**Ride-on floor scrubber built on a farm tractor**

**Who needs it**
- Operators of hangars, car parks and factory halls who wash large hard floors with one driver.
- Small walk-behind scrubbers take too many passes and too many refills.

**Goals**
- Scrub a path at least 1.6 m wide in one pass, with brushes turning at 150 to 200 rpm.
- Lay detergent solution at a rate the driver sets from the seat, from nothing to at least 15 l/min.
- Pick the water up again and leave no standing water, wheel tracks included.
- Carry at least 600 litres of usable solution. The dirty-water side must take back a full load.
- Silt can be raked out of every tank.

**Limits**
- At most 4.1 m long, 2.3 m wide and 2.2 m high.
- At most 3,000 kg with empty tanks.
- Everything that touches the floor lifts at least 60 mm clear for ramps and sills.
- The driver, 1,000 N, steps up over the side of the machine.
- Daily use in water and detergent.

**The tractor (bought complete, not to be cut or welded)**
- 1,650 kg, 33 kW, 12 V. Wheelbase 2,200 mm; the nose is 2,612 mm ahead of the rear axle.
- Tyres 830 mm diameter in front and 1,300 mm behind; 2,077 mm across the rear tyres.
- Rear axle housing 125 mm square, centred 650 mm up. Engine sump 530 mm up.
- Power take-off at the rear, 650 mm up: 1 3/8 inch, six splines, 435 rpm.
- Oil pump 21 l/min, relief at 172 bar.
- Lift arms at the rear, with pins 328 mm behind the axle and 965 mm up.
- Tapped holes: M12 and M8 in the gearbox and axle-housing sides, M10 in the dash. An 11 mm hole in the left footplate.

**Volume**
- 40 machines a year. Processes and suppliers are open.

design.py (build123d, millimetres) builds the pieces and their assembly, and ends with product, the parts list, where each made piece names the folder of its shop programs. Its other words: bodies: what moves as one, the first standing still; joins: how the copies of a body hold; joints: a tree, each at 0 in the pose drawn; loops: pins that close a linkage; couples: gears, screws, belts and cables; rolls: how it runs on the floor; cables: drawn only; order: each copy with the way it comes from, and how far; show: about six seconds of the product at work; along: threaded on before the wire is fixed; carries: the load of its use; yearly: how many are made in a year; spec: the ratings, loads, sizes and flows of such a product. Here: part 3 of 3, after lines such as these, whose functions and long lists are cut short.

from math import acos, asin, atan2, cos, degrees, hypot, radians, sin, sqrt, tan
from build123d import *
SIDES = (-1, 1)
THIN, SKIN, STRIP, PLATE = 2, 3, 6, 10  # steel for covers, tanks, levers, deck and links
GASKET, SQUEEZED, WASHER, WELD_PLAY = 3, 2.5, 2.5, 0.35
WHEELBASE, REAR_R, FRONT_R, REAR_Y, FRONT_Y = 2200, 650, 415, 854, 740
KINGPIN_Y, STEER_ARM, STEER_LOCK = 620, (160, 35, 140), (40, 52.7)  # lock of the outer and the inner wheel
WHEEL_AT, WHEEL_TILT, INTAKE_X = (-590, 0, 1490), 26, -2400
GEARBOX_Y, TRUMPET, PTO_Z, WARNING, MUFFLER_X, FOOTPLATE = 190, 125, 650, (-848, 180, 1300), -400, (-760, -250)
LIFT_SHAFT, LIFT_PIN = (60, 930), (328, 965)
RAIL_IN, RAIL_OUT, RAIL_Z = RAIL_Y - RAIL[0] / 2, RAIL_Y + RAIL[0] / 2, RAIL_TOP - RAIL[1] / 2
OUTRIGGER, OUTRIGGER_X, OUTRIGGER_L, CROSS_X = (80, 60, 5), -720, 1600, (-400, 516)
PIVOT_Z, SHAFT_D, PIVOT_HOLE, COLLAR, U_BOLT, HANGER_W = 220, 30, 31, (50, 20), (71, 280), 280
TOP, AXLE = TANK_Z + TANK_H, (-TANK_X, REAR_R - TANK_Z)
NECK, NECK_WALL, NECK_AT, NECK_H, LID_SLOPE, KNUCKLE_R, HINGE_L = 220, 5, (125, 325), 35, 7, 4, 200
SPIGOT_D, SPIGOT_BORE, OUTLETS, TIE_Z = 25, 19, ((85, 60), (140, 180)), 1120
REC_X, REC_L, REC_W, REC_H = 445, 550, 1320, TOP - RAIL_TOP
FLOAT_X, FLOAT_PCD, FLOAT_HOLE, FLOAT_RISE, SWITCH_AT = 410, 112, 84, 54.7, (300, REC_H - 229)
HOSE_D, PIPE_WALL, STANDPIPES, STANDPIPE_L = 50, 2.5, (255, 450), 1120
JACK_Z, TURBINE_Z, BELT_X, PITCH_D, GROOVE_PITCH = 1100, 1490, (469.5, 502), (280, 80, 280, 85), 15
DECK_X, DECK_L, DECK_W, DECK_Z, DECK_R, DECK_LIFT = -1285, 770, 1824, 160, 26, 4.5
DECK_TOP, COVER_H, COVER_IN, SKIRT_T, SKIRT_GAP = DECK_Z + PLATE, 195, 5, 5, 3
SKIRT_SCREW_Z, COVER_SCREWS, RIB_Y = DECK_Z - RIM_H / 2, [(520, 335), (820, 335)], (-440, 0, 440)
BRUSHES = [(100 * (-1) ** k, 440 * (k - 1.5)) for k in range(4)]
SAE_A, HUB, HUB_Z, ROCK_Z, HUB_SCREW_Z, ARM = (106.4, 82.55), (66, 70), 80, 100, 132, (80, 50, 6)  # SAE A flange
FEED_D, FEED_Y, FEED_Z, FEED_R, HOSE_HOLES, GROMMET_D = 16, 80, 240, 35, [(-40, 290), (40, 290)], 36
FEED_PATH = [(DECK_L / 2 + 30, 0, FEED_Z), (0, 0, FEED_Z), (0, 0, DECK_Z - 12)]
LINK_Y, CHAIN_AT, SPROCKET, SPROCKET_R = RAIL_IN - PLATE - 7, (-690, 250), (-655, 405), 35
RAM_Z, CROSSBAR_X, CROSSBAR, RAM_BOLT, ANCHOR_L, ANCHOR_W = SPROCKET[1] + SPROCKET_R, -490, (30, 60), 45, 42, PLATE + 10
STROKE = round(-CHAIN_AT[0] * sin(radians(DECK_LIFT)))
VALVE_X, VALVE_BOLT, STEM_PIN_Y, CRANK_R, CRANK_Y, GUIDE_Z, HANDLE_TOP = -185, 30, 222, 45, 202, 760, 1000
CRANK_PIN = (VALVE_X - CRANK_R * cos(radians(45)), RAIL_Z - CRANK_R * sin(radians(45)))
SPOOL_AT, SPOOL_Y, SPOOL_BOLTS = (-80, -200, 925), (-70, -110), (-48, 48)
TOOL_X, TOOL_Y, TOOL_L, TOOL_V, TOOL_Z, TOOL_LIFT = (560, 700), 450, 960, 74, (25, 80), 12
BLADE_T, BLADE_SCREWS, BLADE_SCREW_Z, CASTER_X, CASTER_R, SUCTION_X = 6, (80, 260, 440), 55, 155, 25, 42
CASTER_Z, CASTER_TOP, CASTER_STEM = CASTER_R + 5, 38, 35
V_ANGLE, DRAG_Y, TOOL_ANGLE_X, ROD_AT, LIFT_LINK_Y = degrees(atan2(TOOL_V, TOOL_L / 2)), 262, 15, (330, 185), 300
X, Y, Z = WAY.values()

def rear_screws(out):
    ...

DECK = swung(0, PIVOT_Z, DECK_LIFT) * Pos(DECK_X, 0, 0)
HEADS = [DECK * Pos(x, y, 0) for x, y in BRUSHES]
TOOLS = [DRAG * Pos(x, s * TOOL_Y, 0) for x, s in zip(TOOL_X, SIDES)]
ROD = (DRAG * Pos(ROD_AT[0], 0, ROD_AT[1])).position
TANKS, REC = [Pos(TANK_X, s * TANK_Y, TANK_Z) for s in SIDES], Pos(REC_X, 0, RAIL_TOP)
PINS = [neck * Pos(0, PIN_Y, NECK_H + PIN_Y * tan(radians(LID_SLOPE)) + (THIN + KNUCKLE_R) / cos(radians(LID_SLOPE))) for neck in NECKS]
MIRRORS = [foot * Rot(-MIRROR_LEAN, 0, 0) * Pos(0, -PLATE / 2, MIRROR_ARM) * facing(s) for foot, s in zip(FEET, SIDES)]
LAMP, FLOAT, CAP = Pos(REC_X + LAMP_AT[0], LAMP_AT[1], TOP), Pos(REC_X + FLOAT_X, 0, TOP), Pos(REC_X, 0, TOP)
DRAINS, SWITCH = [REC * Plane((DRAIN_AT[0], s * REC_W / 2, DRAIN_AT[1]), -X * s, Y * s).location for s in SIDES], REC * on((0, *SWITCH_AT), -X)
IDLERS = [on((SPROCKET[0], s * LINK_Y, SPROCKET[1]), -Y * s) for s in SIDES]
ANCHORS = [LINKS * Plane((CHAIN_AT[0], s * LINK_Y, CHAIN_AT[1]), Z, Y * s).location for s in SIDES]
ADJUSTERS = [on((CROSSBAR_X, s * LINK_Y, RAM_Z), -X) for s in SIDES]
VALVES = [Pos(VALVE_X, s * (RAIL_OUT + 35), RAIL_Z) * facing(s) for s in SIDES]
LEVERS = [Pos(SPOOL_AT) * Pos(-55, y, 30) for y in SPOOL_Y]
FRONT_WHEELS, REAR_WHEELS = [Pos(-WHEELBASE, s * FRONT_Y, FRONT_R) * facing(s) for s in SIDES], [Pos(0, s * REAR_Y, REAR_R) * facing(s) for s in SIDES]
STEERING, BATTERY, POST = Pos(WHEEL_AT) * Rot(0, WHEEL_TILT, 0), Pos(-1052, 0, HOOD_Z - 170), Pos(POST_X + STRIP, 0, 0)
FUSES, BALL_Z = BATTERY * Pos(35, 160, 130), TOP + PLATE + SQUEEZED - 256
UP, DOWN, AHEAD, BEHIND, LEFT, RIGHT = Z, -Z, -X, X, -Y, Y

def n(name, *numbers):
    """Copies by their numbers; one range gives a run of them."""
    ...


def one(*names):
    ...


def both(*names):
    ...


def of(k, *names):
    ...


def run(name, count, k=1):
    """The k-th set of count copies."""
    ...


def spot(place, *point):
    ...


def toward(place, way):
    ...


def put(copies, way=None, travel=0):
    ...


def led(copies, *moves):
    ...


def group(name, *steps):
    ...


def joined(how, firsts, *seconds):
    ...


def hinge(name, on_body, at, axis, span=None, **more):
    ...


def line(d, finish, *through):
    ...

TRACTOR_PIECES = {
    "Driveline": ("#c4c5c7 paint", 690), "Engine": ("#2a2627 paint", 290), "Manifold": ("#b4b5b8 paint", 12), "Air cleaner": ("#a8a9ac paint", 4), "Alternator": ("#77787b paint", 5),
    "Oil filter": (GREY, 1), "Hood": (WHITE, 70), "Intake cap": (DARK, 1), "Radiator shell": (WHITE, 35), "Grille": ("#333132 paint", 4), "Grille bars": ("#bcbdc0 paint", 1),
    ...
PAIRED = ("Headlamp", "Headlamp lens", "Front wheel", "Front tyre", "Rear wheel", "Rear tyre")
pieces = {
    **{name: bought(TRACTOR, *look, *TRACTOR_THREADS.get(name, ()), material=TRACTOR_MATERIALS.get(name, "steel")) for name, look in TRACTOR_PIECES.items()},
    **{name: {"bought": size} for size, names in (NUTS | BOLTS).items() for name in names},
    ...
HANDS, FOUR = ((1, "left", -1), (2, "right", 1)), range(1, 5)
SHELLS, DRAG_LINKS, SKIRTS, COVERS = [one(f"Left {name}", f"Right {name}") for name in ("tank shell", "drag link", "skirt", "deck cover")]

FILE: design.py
bodies = {
    "chassis": ["Driveline-1"], "rear wheels": both("Rear wheel", "Rear tyre") + one("Rear shaft"), "steering wheel": one("Steering wheel"), "track rod": one("Track rod"),
    "pto": one("PTO stub", "PTO pulley"), "countershaft": one("Countershaft", "Key", "Bearing sleeve", "Small pulley", "Large pulley"), "turbine": one("Turbine shaft", "Turbine pulley"),
    "lift arms": one("Lift arms") + n("Collar", 7, 8) + n("Collar screw", 7, 8),
    "squeegees": DRAG_LINKS + one("Lift rod") + n("Collar", range(3, 7)) + n("Collar screw", range(3, 7)) + n("Bracket", 7, 8) + run("Tool bolt", 4) + run("Tool washer", 4) + run("Tool nut", 4) + run("Front blade screw", 12) + run("Rear blade screw", 12)
    + both("Squeegee top", "Squeegee front wall", "Squeegee rear wall", "Suction stub", "Front blade", "Rear blade", "Front clamp bar", "Rear clamp bar", "Caster fork", "Caster nut", "Caster jam nut"),
    "deck": one("Deck plate", "Deck back", "Deck brace") + both("Deck link", "Deck rim", "Side flap", "Grommet", "Chain anchor", "Anchor bolt", "Anchor nut") + SKIRTS + COVERS + run("Deck rib", 3)
    + run("Flap screw", 6) + run("Skirt screw", 6) + run("Motor bolt", 8) + run("Motor nut", 8)
    + [copy for k in FOUR for copy in of(k, "Feed tube", "Skirt bar", "Cover screw", "Brush motor")],
    "ram": one("Piston rod", "Crossbar", "Rod nut") + both("Chain adjuster") + run("Adjuster nut", 4), "float": one("Float ball"),
    "feed valves": both("Valve ball", "Stem pin") + one("Valve shaft", "Crank", "Shoulder screw"), "handle": one("Solution handle"),
    "brush lever": n("Spool lever", 1), "deck lever": n("Spool lever", 2),
}
joints = [
    hinge("rear wheels", "chassis", (0, 0, REAR_R), Y),
    hinge("steering wheel", "chassis", WHEEL_AT, toward(STEERING, Z), (-12 * STEER_LOCK[0], 12 * STEER_LOCK[1])),
    hinge("pto", "chassis", (0, 0, PTO_Z), X), hinge("countershaft", "chassis", (0, 0, JACK_Z), X), hinge("turbine", "chassis", (0, 0, TURBINE_Z), X),
    # The stop on the tractor's lift quadrant sets the top; below the range the arms float on until the blades are bent and the casters carry
    hinge("lift arms", "chassis", (LIFT_SHAFT[0], 0, LIFT_SHAFT[1]), Y, (0, 14.6), holds_by=one("Lift arms", "Driveline")),
    hinge("squeegees", "chassis", (0, 0, PIVOT_Z), Y),
    {"name": "ram", "type": "slide", "on": "chassis", "moves": "ram", "at": (CROSSBAR_X, 0, RAM_Z), "axis": -X, "range": (0, STROKE), "holds_by": one("Piston rod", "Lift cylinder")},
    hinge("deck", "chassis", (0, 0, PIVOT_Z), -Y, (0, DECK_LIFT)),
    hinge("feed valves", "chassis", (VALVE_X, 0, RAIL_Z), Y, (0, 90), holds_by=one("Valve ball", "Feed valve")), hinge("handle", "feed valves", (CRANK_PIN[0], 0, CRANK_PIN[1]), Y),
    {"name": "float", "type": "slide", "on": "chassis", "moves": "float", "at": (REC_X + FLOAT_X, 0, BALL_Z), "axis": Z, "range": (0, FLOAT_RISE), "holds_by": "load"},
    *[hinge(name, "chassis", place.position, Y, (-15, 15), holds_by=[f"Spool lever-{k}", "Spool valve-1"]) for k, name, place in zip((1, 2), ("brush lever", "deck lever"), LEVERS)],
]

joins = [  # welds are MIG; the weld screws are projection welded, and the feed tubes brazed by torch
    *joined("weld", both("Rail"), *both("Cross member"), *one("Outrigger", "Bumper")), *joined("weld", both("Bracket") + run("Foot spacer", 4), "Outrigger-1"),
    *joined("weld", n("Rail spacer", 3, 4), "Cross member-1"), ["Turbine post-1", "Cross member-2", "weld"],
    *joined("weld", one("Recovery front", "Recovery back"), *one("Recovery floor", "Recovery top")), *joined("weld", one("Recovery back", "Switch socket") + n("Bracket", 5, 6) + run("Stud", 4, 2), "Recovery front-1"),
    *joined("weld", both("Baffle"), *one("Recovery front", "Recovery back")),
    *joined("weld", both("Standpipe"), "Recovery floor-1"), *joined("weld", both("Drain socket") + n("Door frame", 3, 4), "Recovery back-1"), *joined("weld", one("Float ring") + run("Stud", 4), "Recovery top-1"),
    *joined("weld", one("Deck back") + both("Deck rim"), "Deck plate-1"), *joined("weld", both("Deck link"), *one("Deck back", "Deck brace")), *joined("weld", run("Deck rib", 3), *one("Deck plate", "Deck back")),
    *joined("solder", run("Feed tube", 4), *one("Deck plate", "Deck back")),
    *joined("weld", DRAG_LINKS, "Lift rod-1"), ["Crank-1", "Valve shaft-1", "weld"], *joined("press", both("Stem pin"), "Valve shaft-1"),
    *joined("clamp", one("Small pulley", "Large pulley", "Bearing sleeve"), "Countershaft-1"), ["PTO pulley-1", "PTO stub-1", "clamp"], ["Turbine pulley-1", "Turbine shaft-1", "clamp"],
    *joined("clamp", n("Pipe clamp", 1), *one("Manifold", "Exhaust pipe")), *joined("clamp", n("Pipe clamp", 2), *one("Muffler", "Exhaust pipe")),
    ["Tailpipe-1", "Muffler-1", "weld"], ["Fuse block-1", "Battery-1", "clamp"],
]
built_aside = []
for (k, hand, s), shell, pin, tool in zip(HANDS, SHELLS, PINS, TOOLS):
    outer, inner, arch, floor, neck, top = of(k, "Tank outer side", "Tank inner side", "Tank arch", "Tank floor", "Filler neck", "Squeegee top")
    foot, tool_up = n("Bracket", k + 2), toward(tool, Z)
    bodies |= {f"{hand} knuckle": one(f"{hand.title()} knuckle"), f"{hand} front wheel": of(k, "Front wheel", "Front tyre"), f"{hand} lid": of(k, "Lid", "Hinge lid leaf"),
               f"{hand} caster": of(k, "Caster wheel"), f"{hand} sprocket": of(k, "Sprocket"), f"{hand} lift link": of(k, "Lift link")}
    joints += [
        hinge(f"{hand} knuckle", "chassis", (-WHEELBASE, s * KINGPIN_Y, FRONT_R), Z, (-STEER_LOCK[0], STEER_LOCK[1]) if s < 0 else None), hinge(f"{hand} front wheel", f"{hand} knuckle", FRONT_WHEELS[k - 1].position, Y),
        hinge(f"{hand} lid", "chassis", pin.position, X * s, (0, 202), holds_by="hand"), hinge(f"{hand} caster", "squeegees", spot(tool, CASTER_X, 0, CASTER_Z), Y),  # the caster also swivels
        hinge(f"{hand} sprocket", "chassis", IDLERS[k - 1].position, Y), hinge(f"{hand} lift link", "lift arms", (LIFT_PIN[0], s * LIFT_LINK_Y, LIFT_PIN[1]), Y),
    ]
    joins += [
        *joined("weld", [shell, arch, floor], outer, inner), *joined("weld", [arch, floor, neck, f"Door frame-{k}", *run("Mirror stud", 2, k)], shell), *joined("weld", [arch, *run("Spigot", 2, k)], floor),
        *joined("weld", foot, inner), [f"Hinge fixed leaf-{k}", neck, "weld"], [*of(k, "Hinge lid leaf", "Lid"), "weld"], [*of(k, "Mirror", "Mirror arm"), "clamp"], *joined("weld", of(k, "Hanger", "Rail spacer"), f"Rail-{k}"),
        *joined("weld", of(k, "Squeegee front wall", "Squeegee rear wall", "Suction stub") + n("Bracket", k + 6), top),
    ]
    rear_screws_in = [put(run("Rear blade screw", 3, 2 * k - 1 + i), toward(tool * place, Z), 30) for i, place in enumerate(rear_screws(0)[::3])]
    built_aside += [
        group(f"{hand} tank", put([shell]), put(run("Mirror stud", 2, k), DOWN, 30), put([inner], -Y * s, 50), put([floor], DOWN, 50), put([arch], Y * s, 600), put([outer], Y * s, 50), put(run("Spigot", 2, k), DOWN, 50), put(foot, -Y * s, 50),
              put([neck], UP, 60), put(of(k, "Door frame"), AHEAD, 30), put(of(k, "Hinge fixed leaf", "Hinge lid leaf"), UP, 80), put(of(k, "Lid"), toward(pin * Rot(LID_SLOPE, 0, 0), (0, -1, 0)), 260)),
        group(f"{hand} caster", put(of(k, "Caster fork", "Caster wheel")), put(of(k, "Caster jam nut"), tool_up, 40)),
        group(f"{hand} squeegee", put([top]), put(of(k, "Squeegee front wall"), -tool_up, 60), put(of(k, "Squeegee rear wall"), -tool_up, 60), put(of(k, "Suction stub") + n("Bracket", k + 6), tool_up, 60),
              put(of(k, "Front blade", "Rear blade"), -tool_up, 90), put(of(k, "Front clamp bar", "Rear clamp bar"), -tool_up, 90), put(run("Front blade screw", 6, k), toward(tool, -X), 50), *rear_screws_in,
              put([f"@{hand} caster"], -tool_up, 110), put(of(k, "Caster nut"), tool_up, 30)),
    ]
DECK_UP, DECK_BACK = toward(DECK, Z), toward(DECK, X)
for k, head in zip(FOUR, HEADS):
    bodies |= {f"hub {k}": of(k, "Motor shaft", "Hub", "Hub screw", "Rocker pin"), f"brush {k}": of(k, "Drive arm", "Brush plate", "Brush") + run("Brush screw", 3, k)}
    joints += [hinge(f"hub {k}", "deck", head.position, DECK_UP), hinge(f"brush {k}", f"hub {k}", spot(head, 0, 0, ROCK_Z), DECK_BACK, (-5.3, 5.3), holds_by="load")]
    joins += [[*of(k, "Drive arm", "Brush plate"), "weld"], [*of(k, "Rocker pin", "Hub"), "press"]]
    built_aside.append(group(f"brush {k}", put(of(k, "Brush plate")), put(of(k, "Drive arm"), DECK_UP, 30), put(of(k, "Brush"), -DECK_UP, 30), put(run("Brush screw", 3, k), DECK_UP, 60),
                             put(of(k, "Hub"), DECK_UP, 60), put(of(k, "Rocker pin"), DECK_BACK, 100)))
TRACK_EYES = [(STEER_ARM[0] - WHEELBASE, s * (KINGPIN_Y - STEER_ARM[1]), FRONT_R + STEER_ARM[2]) for s in SIDES]
joints.append(hinge("track rod", "left knuckle", TRACK_EYES[0], Z))

order = [
    *built_aside,
    group("frame", put(both("Rail")), put(both("Cross member"), UP, 120), put(one("Outrigger"), UP, 50), put(one("Bumper"), BEHIND, 50), put(n("Hanger", 1), RIGHT, 150), put(n("Hanger", 2), LEFT, 150),
          put(both("Rail spacer"), LEFT, 60), put(n("Rail spacer", 3, 4), AHEAD, 60), put(both("Bracket") + run("Foot spacer", 4) + one("Turbine post"), UP, 70)),
    group("recovery top", put(one("Recovery top")), put(run("Stud", 4), DOWN, 30), put(one("Float ring"), UP, 30)),
    group("recovery tank", put(one("Recovery front")), put(run("Stud", 4, 2), BEHIND, 30), put(both("Baffle"), BEHIND, 300), put(one("Recovery back"), BEHIND, 600), put(one("Recovery floor"), DOWN, 50),
          put(both("Standpipe"), DOWN, 1100), put(["@recovery top"], UP, 50), put(n("Bracket", 5, 6) + one("Switch socket"), AHEAD, 30), put(n("Door frame", 3, 4), BEHIND, 80),
          *[put(of(k, "Drain socket"), Y * s, 50) for k, hand, s in HANDS]),
    group("deck", put(one("Deck plate")), put(run("Feed tube", 4), DECK_UP, 50), put(one("Deck back"), DECK_BACK, 60), put(run("Deck rib", 3), DECK_UP, 200), put(both("Deck rim"), -DECK_UP, 30), put(both("Deck link"), DECK_BACK, 50),
          put(one("Deck brace"), -DECK_UP, 50), put(run("Brush motor", 4) + run("Motor shaft", 4), DECK_UP, 220), put(run("Motor bolt", 8), DECK_UP, 200), put(run("Motor nut", 8), -DECK_UP, 60), put(both("Grommet"), DECK_BACK, 30),
          *[put([f"@brush {k}"], -DECK_UP, 100) for k in FOUR], led(run("Hub screw", 4), RIGHT * 35, DECK_BACK * 70, -DECK_UP * 160),
          put(SKIRTS, -DECK_UP, 180), *[put(of(k, name), Y * s, 30) for name in ("Side flap", "Skirt bar") for k, hand, s in HANDS], put(n("Skirt bar", 3, 4), -DECK_BACK, 30),
          *[put(run("Flap screw", 3, k), Y * s, 40) for k, hand, s in HANDS], put(run("Skirt screw", 6), -DECK_BACK, 40), put(COVERS, DECK_UP, 220), put(run("Cover screw", 4), DECK_BACK, 30),
          put(both("Chain anchor"), DECK_UP, 50), *[put(of(k, name), way * s, 50) for name, way in (("Anchor bolt", Y), ("Anchor nut", -Y)) for k, hand, s in HANDS]),
    group("squeegees", put(one("Lift rod")), *[put([link], Y * s, 100) for link, s in zip(DRAG_LINKS, SIDES)], *[put([f"@{hand} squeegee"], DOWN, 200) for k, hand, s in HANDS],
          *[put(run(name, 2, k), way * s, 50) for name, way in (("Tool bolt", Y), ("Tool washer", -Y), ("Tool nut", -Y)) for k, hand, s in HANDS]),
    *[group(f"{hand} adjuster", put(of(k, "Chain adjuster")), put(of(k, "Adjuster nut"), BEHIND, 70)) for k, hand, s in HANDS],
    group("crossbar", put(one("Crossbar")), *[put([f"@{hand} adjuster"], AHEAD, 60) for k, hand, s in HANDS], put(n("Adjuster nut", 3, 4), BEHIND, 30)),
    group("valve shaft", put(one("Valve shaft")), put(one("Crank"), RIGHT, 50), put(one("Solution handle"), UP, 60), put(one("Shoulder screw"), RIGHT, 40)),
    put(["@frame"]), led(one("Lift cylinder", "Piston rod"), X * 140, UP * 200), put(both("Cylinder bolt"), AHEAD, 80), led(["@crossbar"], AHEAD * 70, DOWN * 150), put(one("Rod nut"), AHEAD, 40),
    put(both("Sprocket", "Sprocket bush"), DOWN, 100), put(["@valve shaft"], UP, 150),
    *[step for k, hand, s in HANDS for step in (put(of(k, "Sprocket bolt"), -Y * s, 120), put(of(k, "Sprocket nut"), Y * s, 40), put(of(k, "Feed valve", "Valve ball"), Y * s, 100), put(run("Valve screw", 2, k), Y * s, 90))],
    put(both("Stem pin"), DOWN, 60), put(["@deck"], DOWN, 400), put(["@squeegees"], DOWN, 300), put(both("Collar"), DOWN, 100), put(one("Pivot shaft"), LEFT, 600), put(both("Collar screw"), DOWN, 60),
    put(one(*TRACTOR_PIECES) + of(2, *PAIRED), UP, 1700), *[led(of(k, "U-bolt"), UP * 50, Y * s * 90, UP * 800) for k, hand, s in HANDS], put(run("U-bolt nut", 4), DOWN, 60), put(n("Shoulder screw", 2), RIGHT, 40),
    put(run("Shim washer", 4), AHEAD, 70), put(one("Fuse block"), RIGHT, 40),
    *[step for k, hand, s in HANDS for step in (put(run("Gearbox bolt", 2, k), Y * s, 50), put(n("Collar", k + 2), Y * s, 80), put(of(k, "Lift link"), Y * s, 60), put(n("Collar", k + 4, k + 6), Y * s, 40))],
    put(n("Collar screw", range(3, 7)), DOWN, 40), put(n("Collar screw", 7, 8), UP, 40),
    put(one("Spool valve") + both("Spool lever"), LEFT, 200), put(both("Spool bolt"), LEFT, 160), put(one("Warning lamp"), BEHIND, 40),
    group("exhaust", put(one("Exhaust pipe")), {"put": one("Exhaust sleeve"), "along": "Exhaust pipe-1"}), led(["@exhaust"], LEFT * 300, UP * 700), put(one("Muffler"), LEFT, 200), put(one("Muffler bolt"), UP, 40),
    led(one("Tailpipe"), LEFT * 30, DOWN * 400), {"put": both("Pipe clamp"), "in_place": "opened"},
    led(one("PTO pulley"), X * 36, UP * 1150), put(one("Bearing housing", "Bearing sleeve"), BEHIND, 50), put(one("Turbine", "Turbine shaft"), BEHIND, 100), put(run("Post washer", 6), AHEAD, 80), put(run("Post bolt", 6), AHEAD, 80),
    put(one("Countershaft"), BEHIND, 230), led(one("Key"), UP * 30, LEFT * 100, UP * 600), put(one("Large pulley", "Turbine pulley"), AHEAD, 90), put(one("Small pulley"), AHEAD, 50),
    {"put": one("PTO belt", "Turbine belt"), "in_place": "wound"},  # the belts are laid over the pulleys with the mounts let down in their slots
    led(["@recovery tank"], BEHIND * 60, UP * 1300), put(run("Bumper bolt", 4), UP, 40), put(run("Bumper nut", 4), DOWN, 30), put(one("Level switch"), AHEAD, 130), led(one("Belt guard"), AHEAD * 16, UP * 1200),
    *[put(of(k, "Drain valve"), Y * s, 50) for k, hand, s in HANDS],
    put(one("Float gasket"), UP, 30), put(one("Float cage", "Float ball"), UP, 360), put(run("Float screw", 4), UP, 60), put(one("Turbine cover", "Lamp yoke", "Work lamp", "Work lamp lens"), UP, 120),
    *[led([f"@{hand} tank"], Y * s * 110, UP * 1200) for k, hand, s in HANDS], put(run("Foot bolt", 4), DOWN, 200), led(run("Foot nut", 4), UP * 22, AHEAD * 300),
    *[put(run(name, 2, k), way * s, 40) for name, way in (("Tie bolt", -Y), ("Tie washer", Y), ("Tie nut", Y)) for k, hand, s in HANDS],
    *[put(run(name, count, k), way, 40) for name, count in (("Door gasket", 2), ("Door", 2), ("Door screw", 8)) for k, way in ((1, AHEAD), (2, BEHIND))],
    put(both("Mirror arm"), UP, 30), put(run("Mirror nut", 4) + run("Stud nut", 4), UP, 30), put(run("Stud nut", 4, 2), AHEAD, 30), *[put(of(k, "Mirror", "Mirror glass"), toward(MIRRORS[k - 1], Z), 40) for k, hand, s in HANDS],
]

HOSE, WIRE, PORT_Z = "black rubber", "black plastic", TOP + PLATE + SQUEEZED + 36
fixed = lambda *points: [["chassis", point, way] for point, way in points]
on_deck = lambda x, y, z, way: ["deck", spot(DECK, x, y, z), toward(DECK, way)]
motor_port = lambda k, port, way: on_deck(BRUSHES[k][0] + 18 * port * (-1) ** k, BRUSHES[k][1] - 56, DECK_TOP + 55, way)
spool_port = lambda x, y, up, way: (Vector(SPOOL_AT) + (x, y, 40 * up), way)
feed_port = lambda k: on_deck(FEED_PATH[0][0] - 2, BRUSHES[k][1] + FEED_Y, FEED_Z, -X)
MINUS, FUSED = (spot(BATTERY, -35, 170, 130), Y), [(spot(FUSES, x, 8, -28), Y) for x in (-8, 8)]
cables = [  # water and air hoses are pushed over their tails and held by worm-drive clips; P-clips hold the wires and hoses to the frame
    line(HOSE_D + 8, HOSE, *fixed((spot(POST, 155, 0, PORT_Z), X), (spot(FLOAT, -60, 0, PORT_Z - TOP), X))),  # vacuum hose
    line(SPIGOT_D + 7, HOSE, *fixed((spot(TANKS[0], OUTLETS[1][0], -OUTLETS[1][1], -36), -Z), ((-785, -600, 455), Y), ((-780, -300, 506), Y), ((-780, 300, 506), Y), ((-785, 600, 455), Y),
                                    (spot(TANKS[1], *OUTLETS[1], -36), Z))),  # crossover
    *[line(16, HOSE, *fixed(spool_port(x, -30, 1, Z), ((SPOOL_AT[0] + x, -170, 1000), -Z))) for x in (-15, 15)],  # oil from the pump and back
    *[line(12, HOSE, *fixed(spool_port(15 * s, -120, -1, -Z), ((-160 + 7 * s, -218, 640), -Z), ((-170 + 7 * s, -170, 462), Y), ((CROSS_X[0] + 120 + 60 * s, -28, RAM_Z), Y))) for s in SIDES],  # to the cylinder
    *[line(16, HOSE, motor_port(k, 1, -Y), *[on_deck(x + 75 * (-1) ** k, y + dy, 285, Y) for dy in (-70, 60)], on_deck(-x, y + 220, 280, Y), motor_port(k + 1, -1, Y))
      for k, (x, y) in enumerate(BRUSHES[:3])],
    *[line(16, HOSE, *fixed(spool_port(15 * s, -70, -1, -Z), ((-205 + 12 * s, -218, 660), -Z), ((-260 + 12 * s, -217, 470), -Z), ((-380, -70 + 20 * s, 335), -X), ((-560, 40 * s, 330), -X)),
           on_deck(DECK_L / 2, *HOSE_HOLES[s > 0], -X), on_deck(280, s * RIB_Y[2], 295, Y * s), on_deck(BRUSHES[k][0] + 120, BRUSHES[k][1] - 130, 290, -X), motor_port(k, s, Y)) for k, s in ((0, -1), (3, 1))],
    *[line(4, WIRE, *fixed(start, ((-900, 235 + 6 * s, 900), -Z), ((-500, 215, 560 + 6 * s), X), ((-200, 400, 530 + 6 * s), X), ((200, 360, 485 + 6 * s), X), ((420, 340, 400 + 6 * s), X), ((900, 300, 355 + 6 * s), -Y),
                           ((1000, -290 + 6 * s, 360), X), ((1055, -290 + 6 * s, 470), Z), ((1000, -290 + 6 * s, 700), Z), ((1005, -290 + 6 * s, TOP - 10), Z), ((960, -310 + 6 * s, TOP + 20), -X),
                           (spot(LAMP, -30, 52, 58 + 6 * s), -Y))) for s, start in zip(SIDES, (MINUS, FUSED[0]))],  # work lamp, on the 10 A fuse
    line(10, HOSE, ["left knuckle", (-WHEELBASE, -KINGPIN_Y, FRONT_R + 70), Y], *fixed(((-WHEELBASE, -400, 600), Y), ((-2100, 0, 700), X), ((-1100, 0, 900), X), (spot(STEERING, 0, 0, -500), toward(STEERING, Z))),
         ["steering wheel", spot(STEERING, 0, 0, -80), toward(STEERING, Z)]),
    line(3, WIRE, *fixed(FUSED[1], ((-900, 256, 900), X), ((-500, 370, 720), X), ((330, 366, 1080), Z), (spot(SWITCH, 0, 4, 48), X))),  # level switch and warning lamp, on the 3 A fuse
    line(3, WIRE, *fixed((spot(SWITCH, 0, -4, 48), -X), ((330, 372, 1070), -Z), ((-500, 376, 720), -X), ((-800, 262, 920), -X), (Vector(WARNING) + (10, 4, -17), Z))),
    line(3, WIRE, *fixed(MINUS, ((-880, 215, 1130), X), (Vector(WARNING) + (10, -4, -17), Z))),
]
for k, hand, s in HANDS:
    tool, valve = TOOLS[k - 1], VALVES[k - 1]
    cables += [
        line(12, "blackened steel", ["ram", spot(ADJUSTERS[k - 1], 0, 0, ANCHOR_L), -X], *fixed(((SPROCKET[0], s * LINK_Y, RAM_Z), -X), ((SPROCKET[0] - SPROCKET_R, s * LINK_Y, SPROCKET[1]), -Z)),
             ["deck", spot(ANCHORS[k - 1], ANCHOR_L, 0, 0), -Z]),  # lift chain
        line(HOSE_D + 8, HOSE, ["squeegees", spot(tool, SUCTION_X, 0, TOOL_Z[1] + 54), toward(tool, Z)], *fixed((spot(REC, STANDPIPES[0], s * STANDPIPES[1], -48), Z))),  # wire-wound hose that stretches three to one
        line(SPIGOT_D + 7, HOSE, *fixed((spot(TANKS[k - 1], OUTLETS[0][0], s * OUTLETS[0][1], -36), -Z), ((OUTRIGGER_X, s * 520, 425), X), ((-290, s * 460, 455), X), (spot(valve, 0, -48, 42), -Y * s))),
        line(FEED_D + 8, HOSE, *fixed((spot(valve, 0, -43, -42), Y * s), ((-320, s * 460, 350), -X)), feed_port(3 * k - 3)),
        line(FEED_D + 8, HOSE, *fixed((spot(valve, 0, 0, -78), -Z), *[((-290, -LINK_Y, 332), Y)] * (s < 0), ((-420, BRUSHES[k][1] + FEED_Y, 300), -X)), feed_port(k)),
    ]

product = {
    "name": "Ride-on tractor floor scrubber", "yearly": 40, "pieces": pieces, "bodies": bodies, "joins": joins, "joints": joints, "order": order, "cables": cables,
    "loops": [
        {"between": ["track rod", "right knuckle"], "at": TRACK_EYES[1], "axis": Z}, *[{"between": [f"{hand} lift link", "squeegees"], "at": ROD + Y * s * LIFT_LINK_Y, "axis": Y} for k, hand, s in HANDS],
        {"between": ["handle", "chassis"], "type": "slot", "at": (CRANK_PIN[0], CRANK_Y, GUIDE_Z), "axis": Y, "along": Z},
    ],
    "couples": [
        {"follows": "countershaft", "drive": "pto", "between": one("Small pulley", "PTO pulley"), "belt": "PTO belt-1"},
        {"follows": "turbine", "drive": "countershaft", "between": one("Turbine pulley", "Large pulley"), "belt": "Turbine belt-1"},
        {"follows": "deck", "drive": "ram", "ratio": DECK_LIFT / STROKE, "cable": True},
        {"follows": "left knuckle", "drive": "steering wheel", "ratio": 1 / 12, "cable": True},
    ],
    "rolls": {"along": -X, "wheels": [["rear wheels", "Rear tyre-1"], ["left front wheel", "Front tyre-1"], ["right front wheel", "Front tyre-2"]]},
    "carries": [{"on": ["Seat-1"], "newtons": 1000}, {"on": COVERS[:1], "newtons": 1000}, {"on": ["Recovery floor-1"], "newtons": 7000}, *[{"on": [f"Tank arch-{k}"], "newtons": 3400} for k in (1, 2)]],
    "spec": {
        "size": [3665, 2077, 1988], "grams": 2630000, "volts": 12, "hot": {"Exhaust pipe-1": 350, "Turbine-1": 80}, "mates": [["Deck plate-1", f"holes {SAE_A[0]}"]],
        "work": [{"drive": "ram", "by": "fluid", "out": "deck", "travel": DECK_LIFT, "newtons": 3900000, "rated": 16000},
                 {"drive": "pto", "by": "motor", "out": "turbine", "travel": 11.5 * 360, "newtons": 5700, "rated": 500000}],
        "loads": [{"joint": "pto", "newton_metres": 66}, *[{"joint": f"hub {k}", "newton_metres": 70} for k in FOUR]],
        "flows": [{"of": "water", "bar": 0.1, "in": spot(VALVES[0], 0, -44, 42), "out": spot(VALVES[0], 0, 0, -74), "open": {"feed valves": 90}, "shut": {"feed valves": 0}, "bore": 10}],
    },
    "show": [
        {"move": {"left lid": 110, "right lid": 110}, "seconds": 0.8},
        {"move": {"left lid": 0, "right lid": 0, "deck lever": -15, "ram": STROKE, "lift arms": 14.6}, "light": True, "seconds": 1.2},
        {"move": {"deck lever": 0, "brush lever": -15, "feed valves": 90}, "seconds": 0.5},
        {"move": {"roll": 900, "pto": 360, **{f"hub {k}": 1080 * (-1) ** k for k in FOUR}}, "seconds": 2.2, "steady": True},
        {"move": {"brush lever": 0, "feed valves": 0, "ram": 0, "lift arms": 0, "steering wheel": 300}, "seconds": 1.2},
    ],
}
